**Hand-over note: mobile scissor lift table, 500 kg**

I visited a chain of repair workshops. Their fitters move gearboxes and press tools from racking to machines by hand, and backs are suffering. They need a push-along scissor lift table worked by foot, as there is no power or charging beside the racks. With their dealers we expect 1,500 a year.

**Load and reach**
- 500 kg spread over the deck, at any height. No permanent set at 750 kg.
- The lowest rack shelf is 300 mm up and the machine tables are at 850 mm. The deck must reach both.
- Trays are 750 x 450 mm and must stand fully on the deck, level within 1 degree.
- 20 full lifts a day, 250 days a year, for five years.

**Handling**
- Full rise in 60 foot strokes at most.
- Lowering from the push handle with 100 N at most, never faster than 0.15 m/s, loaded or not.
- Push handle 850 to 1,100 mm high.
- It passes 700 mm gaps between machines and is stored under benches with 600 mm clear.
- It stays put while being loaded.
- Concrete floors with joints up to 10 mm wide; cutting oil on hands and floor.
- 110 kg at most, for the delivery hoist.

**Safety**
- Our reference is EN 1570-1. The customer reads it as 300 N at the pedal and gaps of 25 mm for fingers and 50 mm for toes. Tell us in writing where you can't meet it.
- Fitters grease it under the raised, empty deck, which must not be able to fall on them.

**Cost and shop**
- Works cost of 400 euros at most.
- We are a sheet-metal, welding and turning shop. We have no foundry, and our press brake can't reach into deep, narrow folds.

## Design

**What the load does at each end of the rise**

1. 500 kg is 4.9 kN. With the deck down the arms lie nearly flat, so the lifting force peaks there. With the deck up, the upper rollers stand almost under its middle and carry all of the load. I also allow 800 N for a user standing on the pedal and a 300 N push on the handle.

**From a 300 shelf to an 850 table**

2. I use one pair of scissors with arms of 756 mm between pins. They swing from 5.9 to 62.8 degrees and take the deck from 290 to 885. Two stacked pairs could be shorter, but a second layer of 60 mm arms would bring the lowered deck to about 350, above the shelf.
3. The front ends are hinged and the rear ends roll. Equal arms pinned at mid length keep the deck level.
4. The lower rollers need a track above them as well as below. With the deck down, moments about the lower hinge give (34.4 kN x 107 mm - 4.9 kN x 360 mm) / 752 mm = 2.5 kN upward. The rails are therefore channels, open inward.
5. The deck is an 845 x 500 tray of 3 mm sheet with a 50 mm skirt. A 6 mm top would add 10 kg, about half of the mass margin.

**Leverage when the arms lie flat**

6. The ram pushes on lugs that stand 51 mm above the inner arms' line. Its line then passes 107 mm from the lower hinge, and the force is 4.9 kN x 752 / 107 = 34.4 kN. With the eye on the arm line the lever would be 51 mm and the force 72 kN.
7. A 45 mm bore has 1,590 mm², so the load needs 21.6 MPa, or about 23 with the table's own weight. The relief valve lifts at 27.5 and I design for 32, but holding 750 kg just off the bottom takes the cylinder to about 34. The 54 mm pressure tube then sees 34 x (54² + 45²) / (54² - 45²) = 189 MPa at its bore, so it is S355.
8. The inner arms are 65 x 12.7 mm S355. Beside the torque tube each carries (2.35 kN x 0.68 m + 5.1 kN x 0.30 m) / 2 = 1.56 kN·m, which is 175 MPa without counting the doubler at its foot.

**Sixty strokes against 300 N**

9. Oil does the lifting. A screw loses about two thirds of the work to friction, so it would need over twice the foot force for the same strokes.
10. The 15 mm plunger moves 22.6 mm and delivers 4.0 ml, or 2.5 mm of ram. The 131 mm ram stroke takes 53 strokes.
11. At the end of a stroke the foot needs 4.4 kN x 33 / 449 = 323 N, and about 370 N with friction. Getting down to 300 N takes 53 x 370 / 300 = 65 strokes. A two-speed pump could satisfy both, but it adds a second plunger and a changeover valve, which I haven't priced. I keep to 60 strokes and report the force.
12. The pedal bar is 16 mm 42CrMo4, quenched and tempered. A user standing on it causes 800 N x 229 mm / 402 mm³ = 456 MPa at the socket's mouth, too much for S355.

**The same descent, loaded or empty**

13. The hand lever pulls a cable, which pushes a ball off its seat. A plain orifice would let an empty deck down about four times slower, since the pressure falls from 23 to about 1.4 MPa. A bought pressure-compensated regulator holds 1.6 l/min: 16.8 mm/s of ram x 7.0 = 0.12 m/s at the bottom, where the deck moves fastest.

**Under the bench**

14. The handle folds forward over the lowered deck. A pull-off handle would also fit, but the lowering cable would have to be parted each time. Folded, the table is 513 mm high.
15. The handle is 27 x 2 mm S355 tube. A 300 N push gives 300 x 659 / 2 / 915 = 108 MPa in each leg.
16. Two fixed wheels and two braked castors have 125 mm polyurethane treads. Across a 10 mm joint such a wheel drops 10² / (8 x 62.5) = 0.2 mm. If the floor leaves only two wheels loaded, each carries about 300 kg, which is just the castors' rating. With 750 kg it is (750 + 92) / 2 = 421 kg, but standing still, while the ratings are for rolling. The maker must confirm that castors and wheels bear this without set; failing that, stronger ones are needed, at most 10 mm taller or the deck misses the shelf.

**Making 1,500 a year**

- *Deck, rails, tracks, outriggers:* laser cut, folded, welded and powder coated. Inside radii are about one sheet thickness.
- *Arms, lugs, links:* laser cut from plate, with pivots reamed, mostly in line after welding. The deck's lugs are reamed first and welded on a jig bar.
- *Handle brackets:* 92 mm deep and 28 mm wide inside, too deep for the brake, so they are folded in a U die. The lever housing, 83 mm deep and 11 mm wide inside, is made the same way.
- *Valve block:* milled from bar with straight drillings. Its check seats are lapped after welding.
- *Pins, rollers, barrel, piston, top nut:* turned from bar. The last two are continuously cast iron, so no foundry is needed.
- *Rod and plunger:* C45, ground and hard chromed.
- *Pedal grip:* moulded nitrile rubber, for oily shoes.
- *Bought:* wheels, castors, seals, balls, lined bushes, regulator, cable and fasteners.

**Order of assembly**

1. Weld, ream and coat the base, deck, both arm frames and ram body. Press in the bushes.
2. Feed the outer frame's rollers askew into the rails and turn the frame square. Do the same with the inner frame in the deck's tracks.
3. Lower the deck with the inner frame onto the base. Fit the centre pins, then the hinge pins; the lower ones enter through holes in the rails.
4. Build the ram, pump and pedal lever as one unit, lift it in from below and pin it at both ends.
5. Add wheels, castors, pedal bar, brackets, latch and handle.
6. Clamp the cable, fill with 0.3 l of oil, prime with the lever held, and set the relief valve.

**Check against the brief**

- *500 kg at any height:* to be tested; the sums above leave margin in the steel, but none in the castors.
- *No set at 750 kg:* missed in part. Just off the bottom, I estimate local yielding at the base's weld corners and the rails' top corners, with 0.02 mm of set. The rails need thicker sheet, the lower rollers a smaller diameter to fit inside it, and the base's corners gussets, all sized by a sum at 750 kg; this costs some mass.
- *25,000 full lifts:* to be tested. The estimate for the worst weld, at the sills' tails, is 45,000.
- *300 and 850 mm:* met, 290 and 885.
- *Trays:* met, 845 x 500.
- *Level within 1 degree:* roller play gives about 0.4 degree; flexing under load is to be tested.
- *60 strokes:* met, 53, or 54 loaded.
- *Pedal 300 N:* missed, about 370. A 13 mm plunger would bring it to 370 x 13² / 15² = 278 N, to be measured, at 54 x 15² / 13² = 72 strokes loaded. Question to the buyer: may a full rise take that many, or is a two-speed pump worth its price?
- *Lowering speed:* met, 0.12 m/s.
- *Lever 100 N:* to be tested; estimate 56.
- *Handle height:* met, 962.
- *700 mm gaps:* met, about 600 with the castors swung out.
- *600 mm bench:* met, 513.
- *Stays put:* two castor brakes; to be tested.
- *Floor joints:* met, 0.2 mm drop.
- *Cutting oil:* nitrile and polyurethane chosen; to be tested.
- *110 kg:* met. I aimed at 81, and the pieces add up to about 92.
- *Toe gap 50 mm:* missed. The tracks stop 26 above the base, and 50 would put the deck at 314, above the shelf.
- *Finger gap 25 mm:* missed at one corner of each doubler, which passes the outer arm at about 23, between the outer arms and the tracks, at about 15, between the props and the tracks, at about 4, between the arms and the deck's stiffeners and sheet, at down to about 6, and under the deck lugs' toes, which land on the base. A bellows outside the skirt, from its top edge to the base and unhooked for greasing, must close these gaps and the toe gap. With the base's top at 211, it has to fold from 674 mm into 79, and a little less under the folded handle, which has to be tried.
- *Service under the deck:* met by two props that swing over and stand between the arms and the base. The empty deck weighs on the arms with 1.4 MPa x 1,590 mm² x 107 / 752 = 317 N, which at about 48 degrees, where the props' pivots move back 1.02 mm for each millimetre that the deck sinks, puts 317 / 1.02 = 311 N on the two 32 x 9.5 mm bars together.
- *400 euros:* not costed; material, bought parts and hours must be added up before release. The single-speed pump, folded sheet and bought running gear serve it.
- *Other weak spots:* the pump has no suction strainer, so dirt could keep its balls off their seats; one must be added where the oil leaves the reservoir. Bench testing the pump needs a slave pin.

**To do next**

The model below still lacks these changes. All five points hold up its release.

1. Fit the bellows.
2. Have the castors and wheels confirmed for 421 kg at rest, or choose stronger ones.
3. Strengthen the base.
4. Settle strokes or pump with the buyer.
5. Add the suction strainer, and cost the table.

design.py (build123d, millimetres) builds the pieces and their assembly, and ends with product, the parts list, where each made piece names the folder of its shop programs. Part 1 of 3:

FILE: design.py
"""Mobile scissor lift table, 500 kg."""
from math import asin, atan2, cos, degrees, hypot, radians, sin, sqrt, tan

from build123d import *

# Stock sheet and plate
T14, T13, T11, T10 = 1.9, 2.28, 3.04, 3.42  # by gauge
PLATE5, PLATE6, PLATE8, PLATE10, PLATE13, PLATE16 = 4.76, 6.35, 7.94, 9.53, 12.7, 15.88
PLAY = 0.05  # running fits, off the shaft
CHROME_D = 0.04  # hard chrome, on the diameter
SLIP = 0.2  # holes for what is welded or riveted in
FLOAT = 1.2  # end play across welded frames
SIDES = (-1, 1)
UP, DOWN = (Align.CENTER, Align.CENTER, Align.MIN), (Align.CENTER, Align.CENTER, Align.MAX)


def polar(r, angle):
    return r * cos(radians(angle)), r * sin(radians(angle))


def frame(x, z, rise=0):
    """A place in the side view, its x axis raised by an angle."""
    return Location((x, 0, z), (0, -rise, 0))


def across(side, y=0):
    """A place at y on one side, its z axis pointing outward."""
    return Location((0, side * y, 0), (-90 * side, 0, 0))


def at(place, x=0, y=0, z=0):
    return (place * Pos(x, y, z)).position


def way(place, x, y, z):
    return at(place, x, y, z) - at(place)


# Base
BASE_REAR, BASE_FRONT, BASE_Y = -429, 390, 210
RAIL_Z, RAIL_H, RAIL_W = 161, 50, 35
RAIL_TOP, RAIL_REAR, RAIL_IN = RAIL_Z + RAIL_H, BASE_REAR + PLATE6, BASE_Y - RAIL_W
ACCESS_D, RAIL_HOLE_D, RAIL_HOLE_X = 22, 8, 51
FLOOR_Z, FLOOR_Y, FLOOR_STEP, FLOOR_FRONT, FLOOR_R = RAIL_Z - PLATE5, 247, -312, -262, 10
TUBE_R, FRONT_TIE_W, FRONT_TIE_H, FRONT_TIE_WALL = 4, 50, 20, 2.5
TIE_X, TIE_H, TIE_FLAT = -292, 50, 100  # the rear tie
SILL_H, SILL_Y = 31, BASE_Y - 2 * T10 - PLATE10  # its inner face: the sill stands beside the bend of the rail's web
SILL_REAR, SILL_NOSE, SILL_TAIL, SILL_TAIL_R = -316, 2, 36, 65  # its tail runs out under the floor plate
OUTRIGGER_L, OUTRIGGER_W, OUTRIGGER_TIP, OUTRIGGER_ROOT = 117, 36, 20, 44
FORK_REAR, FORK_W, FRONT_X, FRONT_Y, FRONT_R, HAUNCH = 314, 64, 338, 174, 7, 45
LUG_GAP = 23.5

# Wheels and castors
WHEEL_D, WHEEL_W, WHEEL_RIM, HUB, AXLE_D = 125, 40, 107, 50, 12
AXLE_Z, FORK_GAP, GUARD_GAP = WHEEL_D / 2, HUB + FLOAT, HUB + FLOAT / 2  # room to put the wheel in
CASTOR_X, CASTOR_Y, TRAIL, CASTOR_T = -369, 192, 35, 4
CASTOR_HOLES = [(x, y) for x in (-36, 36) for y in (-38, 38)]  # M8, for a 96 x 108 castor plate
BRAKE_PIVOT, BRAKE_SWING = (13, 68.5), 4.5  # from the axle
GUARD_L, GUARD_H, GUARD_LOW = 138, 29, -42

# Deck and scissors
DECK_L, DECK_W, SKIRT = 845, 500, 50
DECK_LOW, DECK_Z, DECK_HIGH = 290, 628, 885  # lowered, skirt and tracks stay over 25 above the base: room for fingers
TRACK_Y, TRACK_L = 185, 832
STIFFENER_X, STIFFENER_W, STIFFENER_H, TOE_W = (60, 135), 30, 15, 16
ROLLER_D, ROLLER_W, ROLLER_GAP = 42, 24, 1.5
PIN_D, HINGE_D, LINK_PIN_D = 20, 16, 10
BUSH_D, HINGE_BUSH_D, CRANK_BUSH_D, BUSH_L, ROD_BUSH_L, CRANK_BUSH_L = 23, 18, 12, 20, 25, 12  # wrapped bushes, ISO 3547
HINGE_X, HINGE_Z = 360, RAIL_Z + T10 + ROLLER_D / 2
DECK_DROP = T11 + T10 + ROLLER_D / 2  # deck top to upper pins
ARM_L, ARM_SKEW, ARM_END_R, ARM_TAPER = 756, 1.8, 18, 72
ARM_A, ARM_E = polar(ARM_L / 2, ARM_SKEW)  # the end pins lie off the bar's middle, so that the arms fold flat
OUTER_W, OUTER_Y, INNER_W, INNER_Y = 60, 122, 65, 77
OUTER_FACE, INNER_FACE = OUTER_Y + PLATE13, INNER_Y + PLATE13
BOSS_D, BOSS_SPIGOT, BOSS_Y, SHIM_T = 40, 32, INNER_Y - 2, 1
BOSS_L = OUTER_Y - SHIM_T - FLOAT / 2 - BOSS_Y
CROSS_X, CROSS_W, CROSS_H = -233, 50, 20
TORQUE_X, TORQUE_D, TORQUE_WALL = -305, 60, 6
EYE_X, EYE_Z, EYE_R, RAM_LUG_Y = -253, 51, 19, 17  # the rod pin, on the inner arms
TOP_AXLE_D, STUB_D = 25, 30
DOUBLER_L, DOUBLER_W = 150, 32
PROP_X, PROP_Z, PROP_L, PROP_W, PARK_X, PARK_D = -336, 8, 293, 32, -137, 8


def arm_angle(deck):
    return degrees(asin((deck - DECK_DROP - HINGE_Z) / ARM_L))


def arm_frame(deck, inner):
    x, z = polar(ARM_L / 2, arm_angle(deck))
    return Pos(HINGE_X - x, 0, HINGE_Z + z) * Rot(0, 0, 180 * inner) * frame(0, 0, arm_angle(deck) - ARM_SKEW)


# Ram; s runs along it from the anchor pin
ANCHOR_X, ANCHOR_Z, ANCHOR_R = -285, 73, 20
BLOCK_S, BLOCK_L, BLOCK_W, BLOCK_TOP, BLOCK_LOW, RECESS = 202, 55, 76, 38, -56, 3
BAR_TOP, BAR_LOW = 30, -12
BAR_FACE = BLOCK_W / 2 + PLATE10
ANCHOR_Y = BAR_FACE + 1
TANK_D, TANK_WALL, TANK_MOUTH, TANK_L, FILLER_S, FILLER_D, FILLER_H = 75, 2, 71.5, 226, 411, 16, 6
LAND_D, LAND_L, RING_ROOT, RING_W, RING_Z = TANK_MOUTH - 0.2, 10, 68.3, 2.7, 3  # block and top nut enter the reservoir, each with an O-ring 68 x 2
TANK_S, BLOCK_END = BLOCK_S + BLOCK_L, BLOCK_L + LAND_L
NUT_THREAD, NUT_PILOT, NUT_SPIGOT, NUT_FLANGE, NUT_HEX, NUT_AF = 48, 13, 28, 4, 14, 55
NUT_S, NUT_L = TANK_S + TANK_L - LAND_L - NUT_SPIGOT, NUT_SPIGOT + LAND_L + NUT_FLANGE + NUT_HEX
BORE, CYLINDER_D, SPIGOT_D, CYLINDER_S = 45, 54, 48, BLOCK_S + BLOCK_END - RECESS
CYLINDER_L = NUT_S + NUT_SPIGOT - 1 - CYLINDER_S  # the nut's flange clamps the reservoir before its shoulder meets the tube
ROD_SEAL_Z, WIPER_H, SEAL_W = 32, 5, 8
ROD_D, ROD_THREAD, ROD_SPIGOT, ROD_TIP = 32, 20, 16, 18
PISTON_L, PISTON_SEAL_Z, PISTON_GROOVE, PISTON_SOCKET, PISTON_TAP, OVERRUN = 42, 6, 35, 8, 27, 2
FINE = 1.5  # pitch of the ram's and the pump's threads


def ram_line(deck):
    return at(arm_frame(deck, True), EYE_X, 0, EYE_Z) - Vector(ANCHOR_X, 0, ANCHOR_Z)


RAM_L, RAM_RISE = ram_line(DECK_Z).length, degrees(atan2(ram_line(DECK_Z).Z, ram_line(DECK_Z).X))
RAM_IN, RAM_OUT = ram_line(DECK_LOW).length - RAM_L, ram_line(DECK_HIGH).length - RAM_L
ROD_L = RAM_L + RAM_OUT + OVERRUN - NUT_S + PISTON_SOCKET  # shoulder to rod pin: a bypass ends the rise just short of the top nut

# Pump and valves; places in the block count from its rear face and the ram's axis
PUMP_Z, CRANK, CRANK_REST, PEDAL_SWING, LINK_L, LINK_R = -31, 33, -130, 42, 70, 9  # the crank gains most where the pedal stands highest


def plunger_s(pedal):
    s, z = polar(CRANK, CRANK_REST + pedal)
    return s + sqrt(LINK_L**2 - (PUMP_Z - z) ** 2)


CRANK_S, CRANK_Z = polar(CRANK, CRANK_REST)
PLUNGER_S, PUMP_STROKE = plunger_s(0), plunger_s(PEDAL_SWING) - plunger_s(0)
PLUNGER_D, PLUNGER_HEAD, PLUNGER_NECK, PLUNGER_FLAT = 15, 22, 20, 12
CAP_D, CAP_T, CAP_L = 38, 4, 8
BARREL_D, BARREL_THREAD, BARREL_SPIGOT, BARREL_NOSE, BARREL_AF, BARREL_HEX = 27, 24, 14, 4, 36, 10
BARREL_DEPTH, BARREL_POINT = 108, 113  # reamed, and drilled
GLAND_D, GLAND_MOUTH, GLAND_Z, GLAND_W = 21, 5.5, 8.5, 4.5  # in the barrel: wiper 15 x 21 x 3 and seal 15 x 21 x 4
BARREL_RING, SPOT_D, SPOT = 2, 32.3, 1  # a spot face centres the bonded seal M24
BARREL_S = PLUNGER_S + PLUNGER_NECK + CAP_L + PUMP_STROKE  # the cap meets its mouth
BARREL_SEAT, BARREL_END = BLOCK_S + SPOT - BARREL_RING - BARREL_S, SPOT - BARREL_RING + BARREL_SPIGOT + BARREL_NOSE
PLUNGER_L = PLUNGER_NECK + CAP_L + BARREL_DEPTH  # plunger and barrel nose leave little dead room, so that the pump primes itself
PUMP_SPRING_L = BARREL_SEAT - BARREL_HEX + CAP_L - CAP_T + PUMP_STROKE
PLUG_D, PLUG_L, PLUG_RING, PLUG_TAP, CHAMBER_D = 10, 8, 1, 13, 9  # ports M10 x 1
REGULATOR_THREAD, REGULATOR_NOSE, REGULATOR_L, REGULATOR_RING = 14, 10, 36, 3  # port M14 x 1.5, ISO 9974
BALL_D, CHECK_SPRING_L, CHECK_SPRING_D, CHECK_WIRE = 7, 14, 6.5, 0.5
RELIEF_BALL_D, RELIEF_SPRING_L, RELIEF_CAP_T, RELIEF_SCREW_L = 4, 15, 2, 20
OUTLET_X, RELEASE_X, VALVE_Y, PORT_Z, FEED_Z, DRAIN_Z = 28, 42, 16, 17, 12, -26.5
SUCTION_D, RISER_D, PORT_D, RELIEF_D = 3.5, 5, 4, 2
RELEASE_D, RELEASE_TOP, RELEASE_LAND, RELEASE_RING_Z, RELEASE_GAP = 10, -21, 26, 17, 1
ROCKER_X, ROCKER_Z, ROCKER_TAB, ROCKER_EYE, ROCKER_SWING, SHOULDER_L = 30, -49, -64, (-16, 29), 17.5, 10
ROCKER_W = BLOCK_W + 2 * SHOULDER_L - 1  # leaves room inside for the pinch bolt's head
PINCH_D, PINCH_L, PINCH_WASHER, PINCH_GAP = 6, 14, 3, 1.6
STOP_S, STOP_Y, STOP_Z = 79, -56, -33  # where the cable's sheath ends
POINT = tan(radians(31))  # slope of a drill's point


def seated(ball, hole):
    """A ball's centre above the apex of a drilled seat."""
    if ball * sin(radians(31)) > hole:
        return ball / 2 / cos(radians(31))
    return hole / 2 * POINT + sqrt(ball**2 - hole**2) / 2


BALL_NEST = sqrt(BALL_D**2 - (CHECK_SPRING_D - 2 * CHECK_WIRE) ** 2) / 2
INLET_BALL = BARREL_END + CHECK_SPRING_L + BALL_NEST
OUTLET_BALL, RELEASE_BALL = (BLOCK_TOP - plug - CHECK_SPRING_L - BALL_NEST for plug in (PLUG_L, REGULATOR_L))
RELIEF_BALL = (BLOCK_W - RELIEF_SCREW_L) / 2 - RELIEF_SPRING_L - RELIEF_CAP_T - RELIEF_BALL_D / 2
RELEASE_L = RELEASE_BALL - BALL_D / 2 - RELEASE_GAP - ROCKER_TAB
RELEASE_SPRING_L = RELEASE_TOP - ROCKER_TAB - RELEASE_LAND

# Pedal; its points count along the socket, from where that stops on the floor plate
SOCKET, SOCKET_WALL, SOCKET_R, SOCKET_RISE, SOCKET_FROM, SOCKET_TO, SOCKET_BOLT = 25, 4, 5, 37, -25, 55, 33
HUB_D, HUB_L, PEDAL_D, PEDAL_R = 30, BLOCK_W - 1, 16, 30
PEDAL_Y = (SOCKET - PEDAL_D) / 2 - SOCKET_WALL  # drawn against the socket's wall by its bolt
PEDAL_POINTS = [(0, 0, 0), (140, 0, 0), (284, -122, 46), (284, 94, 46)]
GRIP_D, GRIP_BORE, GRIP_L, GRIP_END, GRIP_RIBS = 22, PEDAL_D - 0.6, 155, 3, 12

# Handle; places in its brackets count from the folding pivot
FOLD_X, FOLD_Z, HANDLE_Y, HANDLE_D, HANDLE_WALL, HANDLE_R = -492, 290, 196, 27, 2, 70
LEAN, CRANKED, FOOT, KNEE, UPPER = 7, 26, 47, 492, 203
HANDLE_POINTS = [(0, -HANDLE_Y, -FOOT), (0, -HANDLE_Y, KNEE), (-polar(UPPER, CRANKED)[1], -HANDLE_Y, KNEE + polar(UPPER, CRANKED)[0])]
HANDLE_POINTS += [(x, -y, z) for x, y, z in reversed(HANDLE_POINTS)]
BRACKET_W, BRACKET_REAR, BRACKET_FRONT, BRACKET_TOP, BRACKET_BOLTS = 28 + 2 * T10, -52, 36, 13, (-34, 24)
RIVET_D, REST_D, RIVET_PLAY, FOOT_PLUG_L = 6, 10, 0.1, 20
REST = at(frame(0, 0, LEAN), (HANDLE_D + REST_D) / 2, 0, 5 - FOOT)  # the upright handle's foot bears on this rivet
PAWL_X, PAWL_Z, PAWL_W, PAWL_NOSE, PAWL_HORN, PAWL_DIP = -40, -43, 27, 30.5, 2, 5  # the nose rests on the foot, just past centre
LATCH_R, LATCH_REST, LATCH_SWING = 22, -10, 45
LATCH_D, LATCH_THREAD, LATCH_Y, LATCH_SHOULDER = 10, 8, 232, HANDLE_Y + BRACKET_W / 2 + 1
SLOT_W, SLOT_FROM, SLOT_ARC = LATCH_D + 0.6, LATCH_REST - 0.8, 1.6 - LATCH_SWING
COIL_D, COIL_WIRE, COIL_PITCH, COIL_TURNS, COIL_LEGS = 9, 1.4, 1.6, 6.25 + PAWL_DIP / 360, (35.5, 16)
COIL_L = COIL_PITCH * COIL_TURNS
LEVER_Y, LEVER_H, LEVER_R, LEVER_SWING, LEVER_EYE, LEVER_PIN = -163, 122, 12, 24, 20, 5
HOUSING_GAP, HOUSING_EDGE, HOUSING_R, NIPPLE_D, NIPPLE_Z, WIRE_D, WIRE_SLOT, FERRULE_D = 11, 43, 1.6, 6, -5, 2, 3, 5
CLIP_D, CLIP_L, CLIP_Z = 9, 14, (112, 440)

OUTER, INNER = arm_frame(DECK_Z, False), arm_frame(DECK_Z, True)
RAM = frame(ANCHOR_X, ANCHOR_Z, RAM_RISE)
BLOCK = RAM * Pos(BLOCK_S, 0, 0)
SOCKET_AT = Pos(BASE_REAR, 0, FLOOR_Z) * Rot(0, 0, 180) * frame(0, 0, SOCKET_RISE) * Pos(0, 0, -SOCKET / 2)
HANDLE = frame(FOLD_X, FOLD_Z, LEAN)
LEVER = HANDLE * frame(0, KNEE, CRANKED) * Pos(0, LEVER_Y, LEVER_H) * Rot(0, 0, 90)


def on_ram(s, z=0):
    return RAM * Pos(s, 0, z) * Rot(0, 90, 0)


# ---- Shapes that several pieces share

def turned(*outline):
    """Revolved about z from (diameter, z) corners."""
    with BuildPart() as body:
        with BuildSketch(Plane.XZ):
            Polygon(*[(d / 2, z) for d, z in outline], align=None)
        revolve(axis=Axis.Z)
    return body.part


def ring(outside, inside, length, z=0):
    return turned((inside, z), (outside, z), (outside, z + length), (inside, z + length))


def channel(width, height, t, x0, x1, r=None):
    """A folded U along x, its back on z = 0."""
    r = r or t
    with BuildPart() as body:
        with BuildSketch(Plane.YZ.offset(x0)):
            with Locations((0, height)):
                RectangleRounded(width, 2 * height, r + t)
                RectangleRounded(width - 2 * t, 2 * (height - t), r, mode=Mode.SUBTRACT)
            Rectangle(width, 2 * height, mode=Mode.INTERSECT)
        extrude(amount=x1 - x0)
    return body.part


def angle(a, b, t, length, r=None):
    """A folded L: legs a along x and b along y from the outer corner, standing on z = 0."""
    r = r or t
    with BuildPart() as body:
        with BuildSketch():
            with Locations((a, b)):
                RectangleRounded(2 * a, 2 * b, r + t)
                RectangleRounded(2 * (a - t), 2 * (b - t), r, mode=Mode.SUBTRACT)
            Rectangle(2 * a, 2 * b, mode=Mode.INTERSECT)
        extrude(amount=length)
    return body.part


def box_tube(w, h, wall, length, r=TUBE_R):
    with BuildPart() as tube:
        with BuildSketch(Plane.YZ):
            RectangleRounded(w, h, r)
            RectangleRounded(w - 2 * wall, h - 2 * wall, r - wall, mode=Mode.SUBTRACT)
        extrude(amount=length / 2, both=True)
    return tube.part


def bent(points, radius, d, wall=0):
    with BuildPart() as bar:
        with BuildLine() as path:
            FilletPolyline(*points, radius=radius)
        with BuildSketch(Plane(points[0], z_dir=Vector(points[1]) - Vector(points[0]))):
            Circle(d / 2)
            if wall:
                Circle(d / 2 - wall, mode=Mode.SUBTRACT)
        sweep(path=path.line)
    return bar.part


def drilled(d, depth):
    """The room that a drill leaves below z = 0, to its point."""
    return turned((0, 0), (0, -depth), (d, d / 2 * POINT - depth), (d, 0))


def holes(d, *places):
    """Round holes in the sketch being drawn."""
    return [Pos(*place) * Face(Wire.make_circle(d / 2)) for place in places]


def hull(*discs):
    """The outline round (x, y, radius) discs, listed anticlockwise; radius 0 is a corner."""
    turns = []
    for (x0, y0, r0), (x1, y1, r1) in zip(discs, discs[1:] + discs[:1]):
        turns.append(degrees(atan2(y1 - y0, x1 - x0) + asin((r0 - r1) / hypot(x1 - x0, y1 - y0))) - 90)
    with BuildSketch() as outline:
        with BuildLine():
            for k, (x, y, r) in enumerate(discs):
                x1, y1, r1 = discs[(k + 1) % len(discs)]
                if r:
                    CenterArc((x, y), r, turns[k - 1], (turns[k] - turns[k - 1]) % 360)
                Line(Vector(x, y) + polar(r, turns[k]), Vector(x1, y1) + polar(r1, turns[k]))
        make_face()
    return outline.sketch


# ---- Base

def make_rail():
    with BuildPart() as rail:
        add(channel(RAIL_H, RAIL_W, T10, RAIL_REAR, BASE_FRONT))
        with Locations((HINGE_X, 0, 0)):  # lets the hinge pin in
            Hole(ACCESS_D / 2)
        with Locations(Pos(RAIL_HOLE_X, 0, 22) * across(1)):
            Hole(RAIL_HOLE_D / 2)
    return rail.part


def make_floor_plate():  # its front runs on under the rails
    with BuildPart() as floor:
        with BuildSketch() as plan:
            half = [(BASE_REAR, FLOOR_Y), (FLOOR_STEP, FLOOR_Y), (FLOOR_STEP, BASE_Y), (FLOOR_FRONT, BASE_Y)]
            Polygon(*[(x, -y) for x, y in half], *reversed(half), align=None)
            fillet(plan.vertices().filter_by(lambda v: v.X == FLOOR_STEP and abs(v.Y) == FLOOR_Y), 3)
            fillet(plan.vertices().filter_by(lambda v: v.X == FLOOR_STEP and abs(v.Y) == BASE_Y), FLOOR_R)
            add(holes(9, *[(CASTOR_X + x, s * CASTOR_Y + y) for s in SIDES for x, y in CASTOR_HOLES]), mode=Mode.SUBTRACT)
        extrude(amount=PLATE5)
    return floor.part


def make_rear_plate():
    with BuildPart() as plate:
        with BuildSketch(Plane.YZ) as face:
            Rectangle(2 * FLOOR_Y, RAIL_H, align=(Align.CENTER, Align.MIN))
            fillet(face.vertices().group_by(Axis.Y)[-1], 5)
        extrude(amount=PLATE6)
    return plate.part


def make_front_member():
    leg, bend = BASE_FRONT - FORK_REAR, FRONT_R + PLATE5
    with BuildPart() as member:
        add(angle(leg, RAIL_H, PLATE5, 2 * RAIL_IN, FRONT_R))
        with BuildSketch(Plane.XZ):  # haunches lead the hinges' pull into the rails
            for z, inward in ((0, HAUNCH), (2 * RAIL_IN, -HAUNCH)):
                Polygon((leg, z), (leg + HAUNCH, z), (leg, z + inward), align=None)
        extrude(amount=PLATE5, dir=(0, 1, 0))
        with Locations((0, bend, RAIL_IN)):  # ears that close the ends of the rails
            Box(PLATE5, RAIL_H - bend - T10 - FLOAT, 2 * (BASE_Y - T10 - FLOAT), align=(Align.MIN, Align.MIN, Align.CENTER))
    return member.part


def make_sill():
    nose, heel = (SILL_REAR, -PLATE5 - SILL_NOSE), (SILL_REAR + SILL_TAIL, -SILL_H)
    with BuildPart() as sill:
        with BuildSketch(Plane.XZ) as side:
            with BuildLine():
                Polyline(heel, (FORK_REAR, -SILL_H), (FORK_REAR, 0), (FLOOR_FRONT, 0), (FLOOR_FRONT, -PLATE5), (SILL_REAR, -PLATE5), nose)
                RadiusArc(nose, heel, SILL_TAIL_R)
            make_face()
            chamfer(side.vertices().group_by(Axis.Y)[0].sort_by(Axis.X)[-1], SILL_H - FRONT_TIE_H)
        extrude(amount=PLATE10 / 2, both=True)
    return sill.part


def make_rear_tie():  # carries the ram's anchor lugs
    with BuildPart() as tie:
        with BuildSketch(Plane.YZ):
            half = [(TIE_FLAT, -TIE_H), (RAIL_IN, PLATE5 - SILL_H), (SILL_Y, PLATE5 - SILL_H), (SILL_Y, 0)]
            Polygon(*half, *[(-y, z) for y, z in reversed(half)], align=None)
        extrude(amount=PLATE16)
    return tie.part


def make_front_tie():
    return box_tube(FRONT_TIE_W, FRONT_TIE_H, FRONT_TIE_WALL, 2 * FRONT_Y + FORK_GAP)

def make_outrigger():
    with BuildPart() as outrigger:
        add(channel(OUTRIGGER_W, OUTRIGGER_ROOT, T10, -OUTRIGGER_L, 0))
        with BuildSketch(Plane.XZ) as side:
            Polygon((0, 0), (0, OUTRIGGER_ROOT), (-OUTRIGGER_L, OUTRIGGER_TIP), (-OUTRIGGER_L, 0), align=None)
            fillet(side.vertices().group_by(Axis.X)[0].sort_by(Axis.Y)[-1], 12)
        extrude(amount=OUTRIGGER_W, both=True, mode=Mode.INTERSECT)
        with Locations(*[(FOLD_X + x - BASE_REAR, 0) for x in BRACKET_BOLTS]):
            Hole(4.5)
    return outrigger.part

def make_fork_leg():
    rear, top, low = FORK_REAR - FRONT_X, RAIL_Z - AXLE_Z, GUARD_LOW + 8
    with BuildPart() as leg:
        with BuildSketch(Plane.XZ):
            Polygon((rear, low), (4, low), (rear + FORK_W, top - 34), (rear + FORK_W, top), (rear, top), align=None)
            Circle((AXLE_D + 0.5) / 2, mode=Mode.SUBTRACT)
        extrude(amount=PLATE5 / 2, both=True)
    return leg.part


def make_inner_fork_leg():
    with BuildPart() as leg:
        add(make_fork_leg())
        with Locations((FORK_REAR - FRONT_X, 0, RAIL_Z - AXLE_Z)):  # the front tie runs through
            Box(2 * FRONT_TIE_W, 2 * PLATE5, 2 * FRONT_TIE_H, mode=Mode.SUBTRACT)
    return leg.part


def guard_half(inside):
    """One side and one end of a toe guard, about the axle; two are welded into a ring."""
    return Pos(-GUARD_L / 2, -inside / 2 - T11, GUARD_LOW) * angle(GUARD_L, inside + T11, T11, 2 * GUARD_H)


def make_wheel_guard():
    with BuildPart() as guard:
        add(guard_half(FORK_GAP + 2 * PLATE5))
        split(bisect_by=Plane.XY.offset(GUARD_LOW + GUARD_H), keep=Keep.BOTTOM)
    return guard.part


def make_castor_guard():
    x, top, foot = GUARD_L / 2, GUARD_LOW + GUARD_H, 52
    with BuildPart() as guard:
        add(guard_half(GUARD_GAP))
        with BuildSketch(Plane.XZ):  # it arches up to the axle
            with BuildLine():
                Polyline((-x + 8, top), (-x, top), (-x, GUARD_LOW), (-foot, GUARD_LOW))
                ThreePointArc((-foot, GUARD_LOW), (0, GUARD_LOW + 12), (foot, GUARD_LOW))
                Polyline((foot, GUARD_LOW), (x, GUARD_LOW), (x, top), (x - 8, top))
                RadiusArc((x - 8, top), (10, 13), 80)
                Line((10, 13), (-10, 13))
                RadiusArc((-10, 13), (-x + 8, top), 80)
            make_face()
            Circle((AXLE_D + 0.5) / 2, mode=Mode.SUBTRACT)
        extrude(amount=HUB, both=True, mode=Mode.INTERSECT)
    return guard.part


def make_base_lug():
    front, low, top = BASE_FRONT - PLATE5 - HINGE_X, RAIL_Z + PLATE5 - HINGE_Z, RAIL_TOP - HINGE_Z
    with BuildPart() as lug:
        with BuildSketch(Plane.XZ):
            Polygon((-22, low), (front - FRONT_R, low), (front, low + FRONT_R), (front, top), (-22, top), align=None)
            Circle(HINGE_D / 2, mode=Mode.SUBTRACT)
        extrude(amount=PLATE6 / 2, both=True)
    return lug.part


def make_anchor_lug():
    top, front, rear = FLOOR_Z - ANCHOR_Z, FLOOR_FRONT - ANCHOR_X, BASE_REAR + 5 - ANCHOR_X
    with BuildPart() as lug:
        with BuildSketch(Plane.XZ):
            add(hull((0, 0, front), (front, top, 0), (rear, top, 0), (rear, top - 12, 0)))
            with Locations((TIE_X - ANCHOR_X, top - TIE_H)):  # notch for the rear tie
                Rectangle(TIE_H, TIE_H, align=(Align.MIN, Align.MIN), mode=Mode.SUBTRACT)
            Circle(PIN_D / 2, mode=Mode.SUBTRACT)
        extrude(amount=PLATE10 / 2, both=True)
    return lug.part


# ---- Deck

def make_deck():
    bend = 2 * T11
    with BuildPart() as deck:  # built upside down; the bends leave a small relief at each corner
        add(channel(DECK_W, SKIRT, T11, bend - DECK_L / 2, DECK_L / 2 - bend))
        add(channel(DECK_L, SKIRT, T11, bend - DECK_W / 2, DECK_W / 2 - bend), rotation=(0, 0, 90))
        with Locations((0, 0, bend)):  # below the bends the skirts run on into the corners
            with GridLocations(0, DECK_W - T11, 1, 2):
                Box(DECK_L, T11, SKIRT - bend, align=UP)
            with GridLocations(DECK_L - T11, 0, 2, 1):
                Box(T11, DECK_W - bend - 0.4, SKIRT - bend, align=UP)
    return deck.part


def make_track():
    return channel(RAIL_H, RAIL_W, T10, -TRACK_L / 2, TRACK_L / 2)


def make_stiffener():
    return box_tube(STIFFENER_W, STIFFENER_H, 2, 2 * (TRACK_Y - RAIL_W))


def make_deck_lug():  # its toe lands on the upright of the front member and ends the descent
    front, top = DECK_L / 2 - T11 - HINGE_X, DECK_DROP - T11
    toe, sole = BASE_FRONT - (PLATE5 + TOE_W) / 2 - HINGE_X, RAIL_TOP + DECK_DROP - DECK_LOW
    with BuildPart() as lug:
        with BuildSketch(Plane.XZ):
            add(hull((0, 0, 20), (toe, sole, 0), (toe + TOE_W, sole, 0), (front, -20, 0), (front, top - 4, 0), (front - 4, top, 0), (-30, top, 0)))
            Circle((HINGE_D + SLIP) / 2, mode=Mode.SUBTRACT)
        extrude(amount=PLATE6 / 2, both=True)
    return lug.part


# ---- Scissors

def arm_outline(width):
    x, z = ARM_A - ARM_TAPER, width / 2
    ends = [(-ARM_A, -ARM_E, ARM_END_R), (-x, -z, 0), (x, -z, 0), (ARM_A, ARM_E, ARM_END_R), (x, z, 0), (-x, z, 0)]
    return hull(*ends)


def make_outer_arm():
    with BuildPart() as arm:
        with BuildSketch(Plane.XZ):
            add(arm_outline(OUTER_W))
            add(holes(PIN_D, (0, 0)) + holes(HINGE_D, (ARM_A, ARM_E)) + holes(PIN_D + SLIP, (-ARM_A, -ARM_E)), mode=Mode.SUBTRACT)
            add(holes(10.5, (PROP_X, PROP_Z)) + holes(PARK_D, (PARK_X, PROP_Z - (PROP_W + PARK_D) / 2)), mode=Mode.SUBTRACT)
        extrude(amount=PLATE13 / 2, both=True)
    return arm.part


def make_inner_arm():
    with BuildPart() as arm:
        with BuildSketch(Plane.XZ):
            add(arm_outline(INNER_W))
            add(holes(BOSS_SPIGOT + SLIP, (0, 0)) + holes(HINGE_BUSH_D, (-ARM_A, -ARM_E)) + holes(TOP_AXLE_D + SLIP, (ARM_A, ARM_E)), mode=Mode.SUBTRACT)
        extrude(amount=PLATE13 / 2, both=True)
    return arm.part


def make_doubler():
    with BuildPart() as doubler:
        with BuildSketch(Plane.XZ):
            add(hull((0, 0, DOUBLER_W / 2), (DOUBLER_L, -DOUBLER_W / 2, 0), (DOUBLER_L, DOUBLER_W / 2, 0)))
            Circle(HINGE_BUSH_D / 2, mode=Mode.SUBTRACT)
        extrude(amount=PLATE10 / 2, both=True)
    return doubler.part


def make_cross_tube():
    return box_tube(CROSS_W, CROSS_H, 2, 2 * OUTER_Y)


def make_torque_tube():
    return ring(TORQUE_D, TORQUE_D - 2 * TORQUE_WALL, 2 * INNER_Y)


def make_ram_lug():
    with BuildPart() as lug:  # sits astride the torque tube
        with BuildSketch(Plane.XZ):
            add(hull((0, 0, TORQUE_D / 2 + 6), (EYE_X - TORQUE_X, EYE_Z, EYE_R)))
            with Locations(Rot(0, 0, degrees(atan2(EYE_Z, EYE_X - TORQUE_X)))):
                Rectangle(2 * TORQUE_D, 2 * TORQUE_D, align=(Align.MAX, Align.CENTER), mode=Mode.SUBTRACT)
            add(holes(TORQUE_D, (0, 0)) + holes(PIN_D, (EYE_X - TORQUE_X, EYE_Z)), mode=Mode.SUBTRACT)
        extrude(amount=PLATE10 / 2, both=True)
    return lug.part


def make_centre_boss():
    step = INNER_FACE - BOSS_Y
    return turned((BUSH_D + 1, 0), (BOSS_SPIGOT - 1, 0), (BOSS_SPIGOT, 0.5), (BOSS_SPIGOT, step), (BOSS_D, step), (BOSS_D, BOSS_L - 1),
                  (BOSS_D - 2, BOSS_L), (BUSH_D + 1, BOSS_L), (BUSH_D, BOSS_L - 0.5), (BUSH_D, 0.5))


def roller_y(web):
    """The inner face of a roller in a channel whose back stands at web."""
    return web - T10 - ROLLER_GAP - ROLLER_W


def journal(d, z):
    """The end of an axle that carries a roller, from its shoulder outward."""
    end = z + ROLLER_W - 1
    return [(d, z - 1), (d - 2, z), (PIN_D - PLAY, z), (PIN_D - PLAY, end - 1), (PIN_D - PLAY - 2, end), (0, end)]


def make_stub_axle():
    return turned((0, -PLATE13 - 2), (PIN_D - 2, -PLATE13 - 2), (PIN_D, -PLATE13 - 1), (PIN_D, 0), (STUB_D, 0), *journal(STUB_D, roller_y(BASE_Y) - 0.5 - OUTER_FACE))


def make_top_axle():
    end = journal(TOP_AXLE_D, roller_y(TRACK_Y) - 0.5)
    return turned(*[(d, -z) for d, z in reversed(end)], *end)


def make_roller():
    return turned((BUSH_D + 1, 0), (ROLLER_D - 5, 0), (ROLLER_D, 2.5), (ROLLER_D, ROLLER_W - 2.5), (ROLLER_D - 5, ROLLER_W),
                  (BUSH_D + 1, ROLLER_W), (BUSH_D, ROLLER_W - 0.5), (BUSH_D, 0.5))


def make_prop():
    r = PROP_W / 2
    with BuildPart() as prop:
        with BuildSketch(Plane.XZ):
            Polygon((-r, -r / 2), (-r / 2, -r), (PROP_L, -r), (PROP_L, 0), (PROP_L - 25, r), (-r / 2, r), (-r, r / 2), align=None)
            Circle(10.5 / 2, mode=Mode.SUBTRACT)
        extrude(amount=PLATE10 / 2, both=True)
    return prop.part


CIRCLIPS = {16: (15.2, 1, 2.2, 3.7), 20: (19, 1.2, 2.6, 4)}  # DIN 471, by shaft: groove, thickness, width, lug
E_CLIPS = {10: (8, 1)}  # DIN 6799, by shaft: groove, thickness
HINGE_GRIP, CENTRE_GRIP = LUG_GAP + 2 * PLATE6 + FLOAT, OUTER_FACE - BOSS_Y + FLOAT / 2
ROD_GRIP, ANCHOR_GRIP, LINK_GRIP = 2 * (RAM_LUG_Y + PLATE10) + FLOAT, 2 * (ANCHOR_Y + PLATE10) + FLOAT, PLATE13 + 2 * PLATE5 + FLOAT


def pin(d, grip, head=3):
    """Headed, with the groove for its clip beyond the grip."""
    groove, clip = (CIRCLIPS | E_CLIPS)[d][:2]
    shank, end = d - PLAY, grip + clip + 3
    return turned((0, -head), (d + 3, -head), (d + 4, 0.5 - head), (d + 4, 0), (shank, 0), (shank, grip), (groove, grip), (groove, grip + clip + 0.1),
                  (shank, grip + clip + 0.1), (shank, end - 1), (shank - 2, end), (0, end))


def make_hinge_pin():
    return pin(HINGE_D, HINGE_GRIP)


def make_centre_pin():
    return pin(PIN_D, CENTRE_GRIP, head=1.5)


def make_rod_pin():
    return pin(PIN_D, ROD_GRIP)


def make_anchor_pin():
    return pin(PIN_D, ANCHOR_GRIP)


def make_link_pin():
    return pin(LINK_PIN_D, LINK_GRIP, head=2)


# ---- Ram

REAR_FACE, FRONT_FACE = Rot(0, -90, 0), Pos(BLOCK_END, 0, 0) * Rot(0, 90, 0)
BARREL_PORT = Pos(0, 0, PUMP_Z) * REAR_FACE
OUTLET_PORT, RELEASE_PORT = Pos(OUTLET_X, 0, BLOCK_TOP), Pos(RELEASE_X, -VALVE_Y, BLOCK_TOP)
RELIEF_PORT = Pos(OUTLET_X, 0, DRAIN_Z) * across(1, BLOCK_W / 2)
ROCKER_PORTS = [Pos(ROCKER_X, 0, ROCKER_Z) * across(s, BLOCK_W / 2) for s in SIDES]
INLET_DEPTH, RELIEF_DEPTH = INLET_BALL + seated(BALL_D, SUCTION_D), BLOCK_W / 2 - RELIEF_BALL + seated(RELIEF_BALL_D, RELIEF_D)
OUTLET_DEPTH, RELEASE_DEPTH = BLOCK_TOP - OUTLET_BALL + seated(BALL_D, RISER_D), BLOCK_TOP - RELEASE_BALL + seated(BALL_D, PORT_D)
BARREL_TAP, BARREL_HOLE, ROCKER_TAP, ROCKER_HOLE = 15.5, BARREL_END + 0.8, 10, 14
REGULATOR_HOLE, NOSE_HOLE = BLOCK_TOP - FEED_Z + 7, REGULATOR_L + 5
SEATS = [(OUTLET_PORT, OUTLET_DEPTH, RISER_D, BLOCK_TOP - PUMP_Z - 2), (RELEASE_PORT, RELEASE_DEPTH, PORT_D, BLOCK_TOP - RELEASE_TOP + 3),
         (RELIEF_PORT, RELIEF_DEPTH, RELIEF_D, BLOCK_W / 2)]  # port, depth of the seat, throat and its depth
OIL_WAYS = [(0, PORT_Z, PORT_D, OUTLET_X + 2), (-VALVE_Y, FEED_Z, PORT_D, RELEASE_X),  # y, z, diameter and end: to the cylinder, and from it to the regulator
            (0, PUMP_Z, SUCTION_D, INLET_DEPTH - 3),  # from the reservoir
            (-VALVE_Y, DRAIN_Z, SUCTION_D, RELEASE_X), (VALVE_Y, DRAIN_Z, SUCTION_D, OUTLET_X + 2)]  # release and relief drain to the reservoir


def make_valve_block():
    with BuildPart() as block:
        with Locations((0, 0, BLOCK_LOW)):
            Box(BLOCK_L, BLOCK_W, BLOCK_TOP - BLOCK_LOW, align=(Align.MIN, Align.CENTER, Align.MIN))
        with Locations(FRONT_FACE):  # land and recess hold reservoir and pressure tube on one axis
            Cylinder(LAND_D / 2, LAND_L, align=DOWN)
            add(ring(LAND_D, RING_ROOT, RING_W, -RING_Z - RING_W), mode=Mode.SUBTRACT)
            Cylinder((SPIGOT_D + SLIP) / 2, RECESS, align=DOWN, mode=Mode.SUBTRACT)
        with Locations(BARREL_PORT):  # pump barrel and inlet ball
            for d, depth in ((SPOT_D, SPOT), (BARREL_THREAD, BARREL_TAP), (BARREL_THREAD - FINE, BARREL_HOLE)):
                Cylinder(d / 2, depth, align=DOWN, mode=Mode.SUBTRACT)
            add(drilled(CHAMBER_D, INLET_DEPTH), mode=Mode.SUBTRACT)
        for port, depth, d, through in SEATS:
            with Locations(port):
                add([drilled(CHAMBER_D, depth), drilled(d, through)], mode=Mode.SUBTRACT)
        with Locations(OUTLET_PORT, RELIEF_PORT):
            Cylinder(PLUG_D / 2, PLUG_TAP, align=DOWN, mode=Mode.SUBTRACT)
        with Locations(RELEASE_PORT):  # the flow regulator stands between cylinder and release ball
            Cylinder(REGULATOR_THREAD / 2, PLUG_TAP, align=DOWN, mode=Mode.SUBTRACT)
            add([drilled(REGULATOR_THREAD - FINE, REGULATOR_HOLE), drilled(REGULATOR_NOSE, NOSE_HOLE)], mode=Mode.SUBTRACT)
        for y, z, d, end in OIL_WAYS:
            with Locations(Pos(0, y, z) * FRONT_FACE):
                add(drilled(d, BLOCK_END - end), mode=Mode.SUBTRACT)
        with Locations((RELEASE_X, -VALVE_Y, BLOCK_LOW)):  # guides the release pin
            Cylinder(RELEASE_D / 2, RELEASE_TOP - BLOCK_LOW, align=UP, mode=Mode.SUBTRACT)
        with Locations(*ROCKER_PORTS):  # M4
            Cylinder(2, ROCKER_TAP, align=DOWN, mode=Mode.SUBTRACT)
            add(drilled(3.3, ROCKER_HOLE), mode=Mode.SUBTRACT)
    return block.part


def make_side_bar():
    end = TANK_S - 3
    with BuildPart() as bar:
        with BuildSketch(Plane.XZ):
            add(hull((0, 0, ANCHOR_R), (BLOCK_S, BAR_LOW, 0), (end, BAR_LOW, 0), (end, BAR_TOP, 0), (BLOCK_S - 40, BAR_TOP, 0)))
            Circle(PIN_D / 2, mode=Mode.SUBTRACT)
        extrude(amount=PLATE10 / 2, both=True)
    return bar.part


VENT_Z, VENT_D = NUT_S - CYLINDER_S - 4, 3
BYPASS_Z, BYPASS_D = NUT_S - CYLINDER_S - OVERRUN - PISTON_L + PISTON_SEAL_Z + 2, 1


def make_pressure_tube():
    top, minor = CYLINDER_L, NUT_THREAD - 1.6
    with BuildPart() as tube:  # the weld lies in the bevel behind the spigot, clear of the block's oil holes
        add(turned((BORE, 0), (SPIGOT_D, 0), (SPIGOT_D, RECESS), (CYLINDER_D, RECESS + 4), (CYLINDER_D, top), (NUT_THREAD, top), (NUT_THREAD, top - 14),
                   (NUT_THREAD + 0.4, top - 14), (NUT_THREAD + 0.4, top - 18), (minor, top - 18), (BORE, top - 20)))
        with Locations(Pos(0, 0, VENT_Z) * Rot(0, -90, 0)):  # the rod side breathes into the reservoir
            Cylinder(VENT_D / 2, CYLINDER_D, align=UP, mode=Mode.SUBTRACT)
        with Locations(Pos(0, 0, BYPASS_Z) * Rot(0, 90, 0)):  # at full height the piston's seal uncovers it, and further strokes run back
            Cylinder(BYPASS_D / 2, CYLINDER_D, align=UP, mode=Mode.SUBTRACT)
    return tube.part


FILLER_Z = FILLER_S - TANK_S


def make_reservoir():  # holds 0.33 l up to the filler; the ram takes 0.21
    mouth = [(TANK_D - 2 * TANK_WALL, LAND_L + 2), (TANK_MOUTH, LAND_L + 1), (TANK_MOUTH, 1.5), (TANK_MOUTH + 1, 0), (TANK_D, 0)]
    with BuildPart() as tank:
        add(turned(*mouth, *[(d, TANK_L - z) for d, z in reversed(mouth)]))
        with Locations(Pos(0, 0, FILLER_Z) * Rot(0, -90, 0)):
            Cylinder(FILLER_D / 2, TANK_D, align=UP, mode=Mode.SUBTRACT)
    return tank.part


def make_filler_boss():
    return turned((PLUG_D, 0), (FILLER_D - 1, 0), (FILLER_D, 0.5), (FILLER_D, FILLER_H), (PLUG_D, FILLER_H))


def make_top_nut():
    pilot, flange = BORE - PLAY, NUT_SPIGOT + LAND_L
    with BuildPart() as nut:  # its pilot centres it in the honed bore
        add(turned((ROD_D + 1, 0), (pilot - 1, 0), (pilot, 0.5), (pilot, NUT_PILOT), (NUT_THREAD, NUT_PILOT + 1.5), (NUT_THREAD, NUT_SPIGOT), (LAND_D - 2, NUT_SPIGOT),
                   (LAND_D, NUT_SPIGOT + 1), (LAND_D, flange), (TANK_D, flange), (TANK_D, flange + NUT_FLANGE - 1), (TANK_D - 2, flange + NUT_FLANGE),
                   (ROD_D, flange + NUT_FLANGE), (ROD_D, 0.5)))
        with BuildSketch(Plane.XY.offset(NUT_L)):
            RegularPolygon(NUT_AF / 2, 6, major_radius=False)
            Circle(ROD_D / 2, mode=Mode.SUBTRACT)
        extrude(amount=-NUT_HEX)
        add(ring(NUT_THREAD, NUT_THREAD - 2.4, 4, NUT_SPIGOT - 4), mode=Mode.SUBTRACT)  # thread relief
        add(ring(LAND_D, RING_ROOT, RING_W, NUT_SPIGOT + RING_Z), mode=Mode.SUBTRACT)
        add(ring(42, ROD_D, SEAL_W, ROD_SEAL_Z), mode=Mode.SUBTRACT)  # rod seal 32 x 42 x 7
        add(ring(40, ROD_D, WIPER_H, NUT_L - WIPER_H), mode=Mode.SUBTRACT)  # wiper 32 x 40 x 5
    return nut.part

def make_rod():
    d, tip = ROD_D - PLAY - CHROME_D, ROD_L + ROD_TIP
    with BuildPart() as rod:  # the top nut goes on over the piston's end
        add(turned((0, -ROD_SPIGOT), (ROD_THREAD - 2, -ROD_SPIGOT), (ROD_THREAD, 1 - ROD_SPIGOT), (ROD_THREAD, -4), (ROD_THREAD - 2.4, -4), (ROD_THREAD - 2.4, 0),
                   (d - 2, 0), (d, 3), (d, tip - 4), (d - 3, tip), (0, tip)))
        with Locations(Pos(0, 0, ROD_L) * across(1)):
            Hole(BUSH_D / 2)
    return rod.part

def make_piston():
    d, floor, tapped = BORE - 2 * PLAY, PISTON_L - PISTON_SOCKET, PISTON_L - PISTON_TAP
    with BuildPart() as piston:  # its socket centres it on the rod; oil reaches the bypass past its lower land
        add(turned((0, 0), (BORE - 3, 0), (BORE - 1, 1), (BORE - 1, PISTON_SEAL_Z), (d, PISTON_SEAL_Z), (d, PISTON_L - 1), (d - 2, PISTON_L),
                   (ROD_D, PISTON_L), (ROD_D, floor), (ROD_THREAD, floor), (ROD_THREAD, tapped), (0, tapped)))
        add(Pos(0, 0, PISTON_L) * drilled(ROD_THREAD - FINE, PISTON_TAP + 9), mode=Mode.SUBTRACT)
        add(ring(BORE, PISTON_GROOVE, SEAL_W, PISTON_SEAL_Z), mode=Mode.SUBTRACT)  # seal 35 x 45 x 7
    return piston.part


def make_pump_barrel():
    nose, root = BARREL_SEAT + BARREL_SPIGOT, BARREL_THREAD - 2.4
    with BuildPart() as barrel:
        add(turned((0, 0), (BARREL_D - 1, 0), (BARREL_D, 0.5), (BARREL_D, BARREL_SEAT), (root, BARREL_SEAT), (root, BARREL_SEAT + 4), (BARREL_THREAD, BARREL_SEAT + 4),
                   (BARREL_THREAD, nose - 1), (BARREL_THREAD - 2, nose), (BARREL_THREAD - 2, nose + BARREL_NOSE), (0, nose + BARREL_NOSE)))
        with BuildSketch(Plane.XY.offset(BARREL_SEAT)):
            RegularPolygon(BARREL_AF / 2, 6, major_radius=False)
        extrude(amount=-BARREL_HEX)
        Hole(PORT_D / 2)
        add(Rot(180, 0, 0) * drilled(PLUNGER_D - 0.5, BARREL_POINT), mode=Mode.SUBTRACT)
        Cylinder(PLUNGER_D / 2, BARREL_DEPTH, align=UP, mode=Mode.SUBTRACT)
        add([ring(GLAND_D, PLUNGER_D, GLAND_MOUTH), ring(GLAND_D, PLUNGER_D, GLAND_W, GLAND_Z)], mode=Mode.SUBTRACT)
    return barrel.part


def make_plunger():
    d = PLUNGER_D - PLAY - CHROME_D
    with BuildPart() as plunger:
        add(turned((0, -10), (PLUNGER_HEAD - 2, -10), (PLUNGER_HEAD, -9), (PLUNGER_HEAD, PLUNGER_NECK), (d, PLUNGER_NECK), (d, PLUNGER_L - 3), (d - 2, PLUNGER_L), (0, PLUNGER_L)))
        with Locations(*[(0, s * (PLATE13 + PLUNGER_HEAD) / 2, PLUNGER_FLAT) for s in SIDES]):  # flats for the links
            Box(PLUNGER_HEAD, PLUNGER_HEAD, 2 * PLUNGER_HEAD, align=DOWN, mode=Mode.SUBTRACT)
        with Locations(across(1)):
            Hole(LINK_PIN_D / 2)
    return plunger.part


def make_spring_cap():
    return turned((PLUNGER_D + 0.5, 0), (CAP_D - 1, 0), (CAP_D, 0.5), (CAP_D, CAP_T), (28, CAP_T), (28, CAP_L - 1), (26, CAP_L), (PLUNGER_D + 0.5, CAP_L))


def make_relief_cap():
    return turned((0, 0), (8, 0), (8, RELIEF_CAP_T), (5, RELIEF_CAP_T), (5, 5.5), (4, 6), (0, 6))


def make_release_pin():
    d, nose = RELEASE_D - PLAY, RELEASE_L - 8
    with BuildPart() as release:
        add(turned((0, 0), (4, 0), (d, 1.5), (d, RELEASE_LAND), (7, RELEASE_LAND), (7, nose), (2.5, nose), (2.5, RELEASE_L), (0, RELEASE_L)))
        add(ring(RELEASE_D, 7.6, 2, RELEASE_RING_Z), mode=Mode.SUBTRACT)  # O-ring 7 x 1.5
    return release.part


def make_rocker():  # a stirrup round the block
    low, top = ROCKER_TAB - T11 - ROCKER_Z, BAR_LOW - ROCKER_Z
    with BuildPart() as rocker:  # its long cheek rests under the side bar, its bridge under the release pin
        with Locations((0, 0, low)):
            add(channel(ROCKER_W, top - low, T11, -24, 17))
        with BuildSketch(Plane.XZ):
            Polygon((-13, low), (17, low), (17, -2), (-8, top), (-24, top), (-24, top - 12), (-13, -2), align=None)
            add(holes(5 + SLIP, (0, 0)) + holes(PINCH_D + SLIP, ROCKER_EYE), mode=Mode.SUBTRACT)
        extrude(amount=ROCKER_W, both=True, mode=Mode.INTERSECT)
        with Locations((0, 0, 7)):  # the far cheek ends below the relief valve
            Box(ROCKER_W, ROCKER_W, top, align=(Align.CENTER, Align.MIN, Align.MIN), mode=Mode.SUBTRACT)
    return rocker.part


def make_cable_stop():
    with BuildPart() as stop:
        add(Pos(0, -72, -47) * angle(25, 72 - BAR_FACE, T11, 55))
        with Locations(Pos(0, STOP_Y, STOP_Z) * Rot(0, 90, 0)):
            Hole(3.3)
    return stop.part


# ---- Pedal

def make_pump_lever():
    end = Pos(-ANCHOR_X, 0, -ANCHOR_Z) * SOCKET_AT * Pos(SOCKET_FROM, 0, 0)
    tongue = SOCKET / 2 - SOCKET_WALL - 0.1
    upper, lower, *tip = [(p.X, p.Z) for p in (at(end, x, 0, z) for x, z in ((0, 15), (0, -15), (-1, tongue), (15, tongue), (15, -tongue), (-1, -tongue)))]
    crank = polar(CRANK, RAM_RISE + CRANK_REST)
    with BuildPart() as lever:
        with BuildSketch(Plane.XZ):
            add(hull((0, 0, HUB_D / 2 + 7), (*upper, 0), (*lower, 0)))
            add(hull((0, 0, HUB_D / 2 + 6), (*crank, 11)))  # the short arm
            Polygon(*tip, align=None)
            add(holes(HUB_D + SLIP, (0, 0)) + holes(CRANK_BUSH_D, crank), mode=Mode.SUBTRACT)
        extrude(amount=PLATE13 / 2, both=True)
    return lever.part


def make_lever_hub():
    return turned((BUSH_D + 1, 0), (HUB_D - 1, 0), (HUB_D, 0.5), (HUB_D, HUB_L - 0.5), (HUB_D - 1, HUB_L), (BUSH_D + 1, HUB_L), (BUSH_D, HUB_L - 0.5), (BUSH_D, 0.5))


def make_pedal_socket():
    with BuildPart() as socket:
        with Locations(((SOCKET_FROM + SOCKET_TO) / 2, 0, 0)):
            add(box_tube(SOCKET, SOCKET, SOCKET_WALL, SOCKET_TO - SOCKET_FROM, SOCKET_R))
        with Locations(Pos(SOCKET_BOLT, 0, 0) * across(1)):
            Hole(4.25)
    return socket.part


def make_link():
    with BuildPart() as link:
        with BuildSketch(Plane.XZ):
            add(hull((0, 0, LINK_R), (LINK_L, 0, LINK_R)))
            add(holes(LINK_PIN_D, (0, 0), (LINK_L, 0)), mode=Mode.SUBTRACT)
        extrude(amount=PLATE5 / 2, both=True)
    return link.part


def make_pedal_bar():
    with BuildPart() as bar:
        add(bent(PEDAL_POINTS, PEDAL_R, PEDAL_D))
        with Locations(Pos(SOCKET_BOLT, 0, 0) * across(1)):  # M8
            Cylinder(4, 2 * PEDAL_D, mode=Mode.SUBTRACT)
    return bar.part


def make_pedal_grip():
    with BuildPart() as grip:
        Cylinder(GRIP_D / 2, GRIP_L, align=UP)
        fillet(grip.edges().sort_by(Axis.Z)[-1], 2)
        with Locations((0, 0, 6)):
            with PolarLocations(GRIP_D / 2 + 0.7, GRIP_RIBS):  # flutes between the ribs
                Cylinder(1.5, GRIP_L - 16, align=UP, mode=Mode.SUBTRACT)
        with Locations((0, 0, GRIP_L)):  # dimple in its end
            Cone(3, 4, 1, align=DOWN, mode=Mode.SUBTRACT)
        Cylinder(GRIP_BORE / 2, GRIP_L - GRIP_END, align=UP, mode=Mode.SUBTRACT)  # stretched on the bar
    return grip.part


# ---- Handle

def make_handle():
    with BuildPart() as handle:
        add(bent(HANDLE_POINTS, HANDLE_R, HANDLE_D, HANDLE_WALL))
        with Locations(across(1)):
            Hole((RIVET_D + RIVET_PLAY) / 2)
    return handle.part


def make_foot_plug():  # backs the tube where pawl and stop rivet bear
    d = HANDLE_D - 2 * HANDLE_WALL - 2 * SLIP
    return turned((0, 0), (d - 3, 0), (d, 1.5), (d, FOOT_PLUG_L), (0, FOOT_PLUG_L))


def make_handle_bracket():
    low = RAIL_TOP - FOLD_Z
    with BuildPart() as bracket:
        with Locations((0, 0, low)):
            add(channel(BRACKET_W, BRACKET_TOP - low, T10, BRACKET_REAR, BRACKET_FRONT))
        with BuildSketch(Plane.XZ) as side:
            with BuildLine():
                Polyline((BRACKET_REAR, PAWL_Z), (BRACKET_REAR, low), (BRACKET_FRONT, low), (BRACKET_FRONT, -30), (9, BRACKET_TOP), (-12, BRACKET_TOP))
                RadiusArc((BRACKET_REAR, PAWL_Z), (-12, BRACKET_TOP), 85)
            make_face()
            fillet(side.vertices().filter_by(lambda v: v.Y > PAWL_Z + 1), 4)
            add(holes(RIVET_D + RIVET_PLAY, (0, 0), (PAWL_X, PAWL_Z)) + holes(REST_D + RIVET_PLAY, (REST.X, REST.Z)), mode=Mode.SUBTRACT)
            with BuildLine(mode=Mode.PRIVATE) as sweep_line:  # the latch bar's slot; its ends are the stops
                CenterArc((PAWL_X, PAWL_Z), LATCH_R, SLOT_FROM, SLOT_ARC)
            SlotArc(sweep_line.edge(), SLOT_W, mode=Mode.SUBTRACT)
        extrude(amount=BRACKET_W, both=True, mode=Mode.INTERSECT)
        with BuildSketch(Plane.XY.offset(low)):  # two bolts, and the latch spring's leg
            add(holes(9, *[(x, 0) for x in BRACKET_BOLTS]) + holes(3, (PAWL_X - COIL_D / 2 + (3 - COIL_WIRE) / 2, -COIL_L / 2)))
        extrude(amount=T10, mode=Mode.SUBTRACT)
    return bracket.part


def make_pawl():
    top, height, end = (COIL_D + COIL_WIRE) / 2 + T13, 18, PAWL_NOSE + PAWL_HORN
    with BuildPart() as pawl:
        with Locations(Pos(0, 0, top) * Rot(180, 0, 0)):
            add(channel(PAWL_W, height, T13, -10, end, 1.9))
        with Locations((PAWL_NOSE + HANDLE_D / 2, 0, top)):  # its nose is notched to the handle's foot
            Cylinder(HANDLE_D / 2, T13, align=DOWN, mode=Mode.SUBTRACT)
        with BuildSketch(Plane.XZ):
            add(holes(RIVET_D + RIVET_PLAY, (0, 0)) + holes(LATCH_D + SLIP, polar(LATCH_R, LATCH_REST + PAWL_DIP)))
            with Locations((end, top - height)):  # clears the bracket's floor
                Rectangle(6, 6, rotation=45)
        extrude(amount=PAWL_W, both=True, mode=Mode.SUBTRACT)
    return pawl.part


def make_latch_bar():  # its nuts tighten on the shoulders, clear of the brackets
    y, d = LATCH_SHOULDER, LATCH_THREAD
    end = [(LATCH_D, y), (d - 1.8, y), (d - 1.8, y + 2), (d, y + 2), (d, LATCH_Y - 0.6), (d - 1.2, LATCH_Y), (0, LATCH_Y)]
    return turned(*[(d, -z) for d, z in reversed(end)], *end)
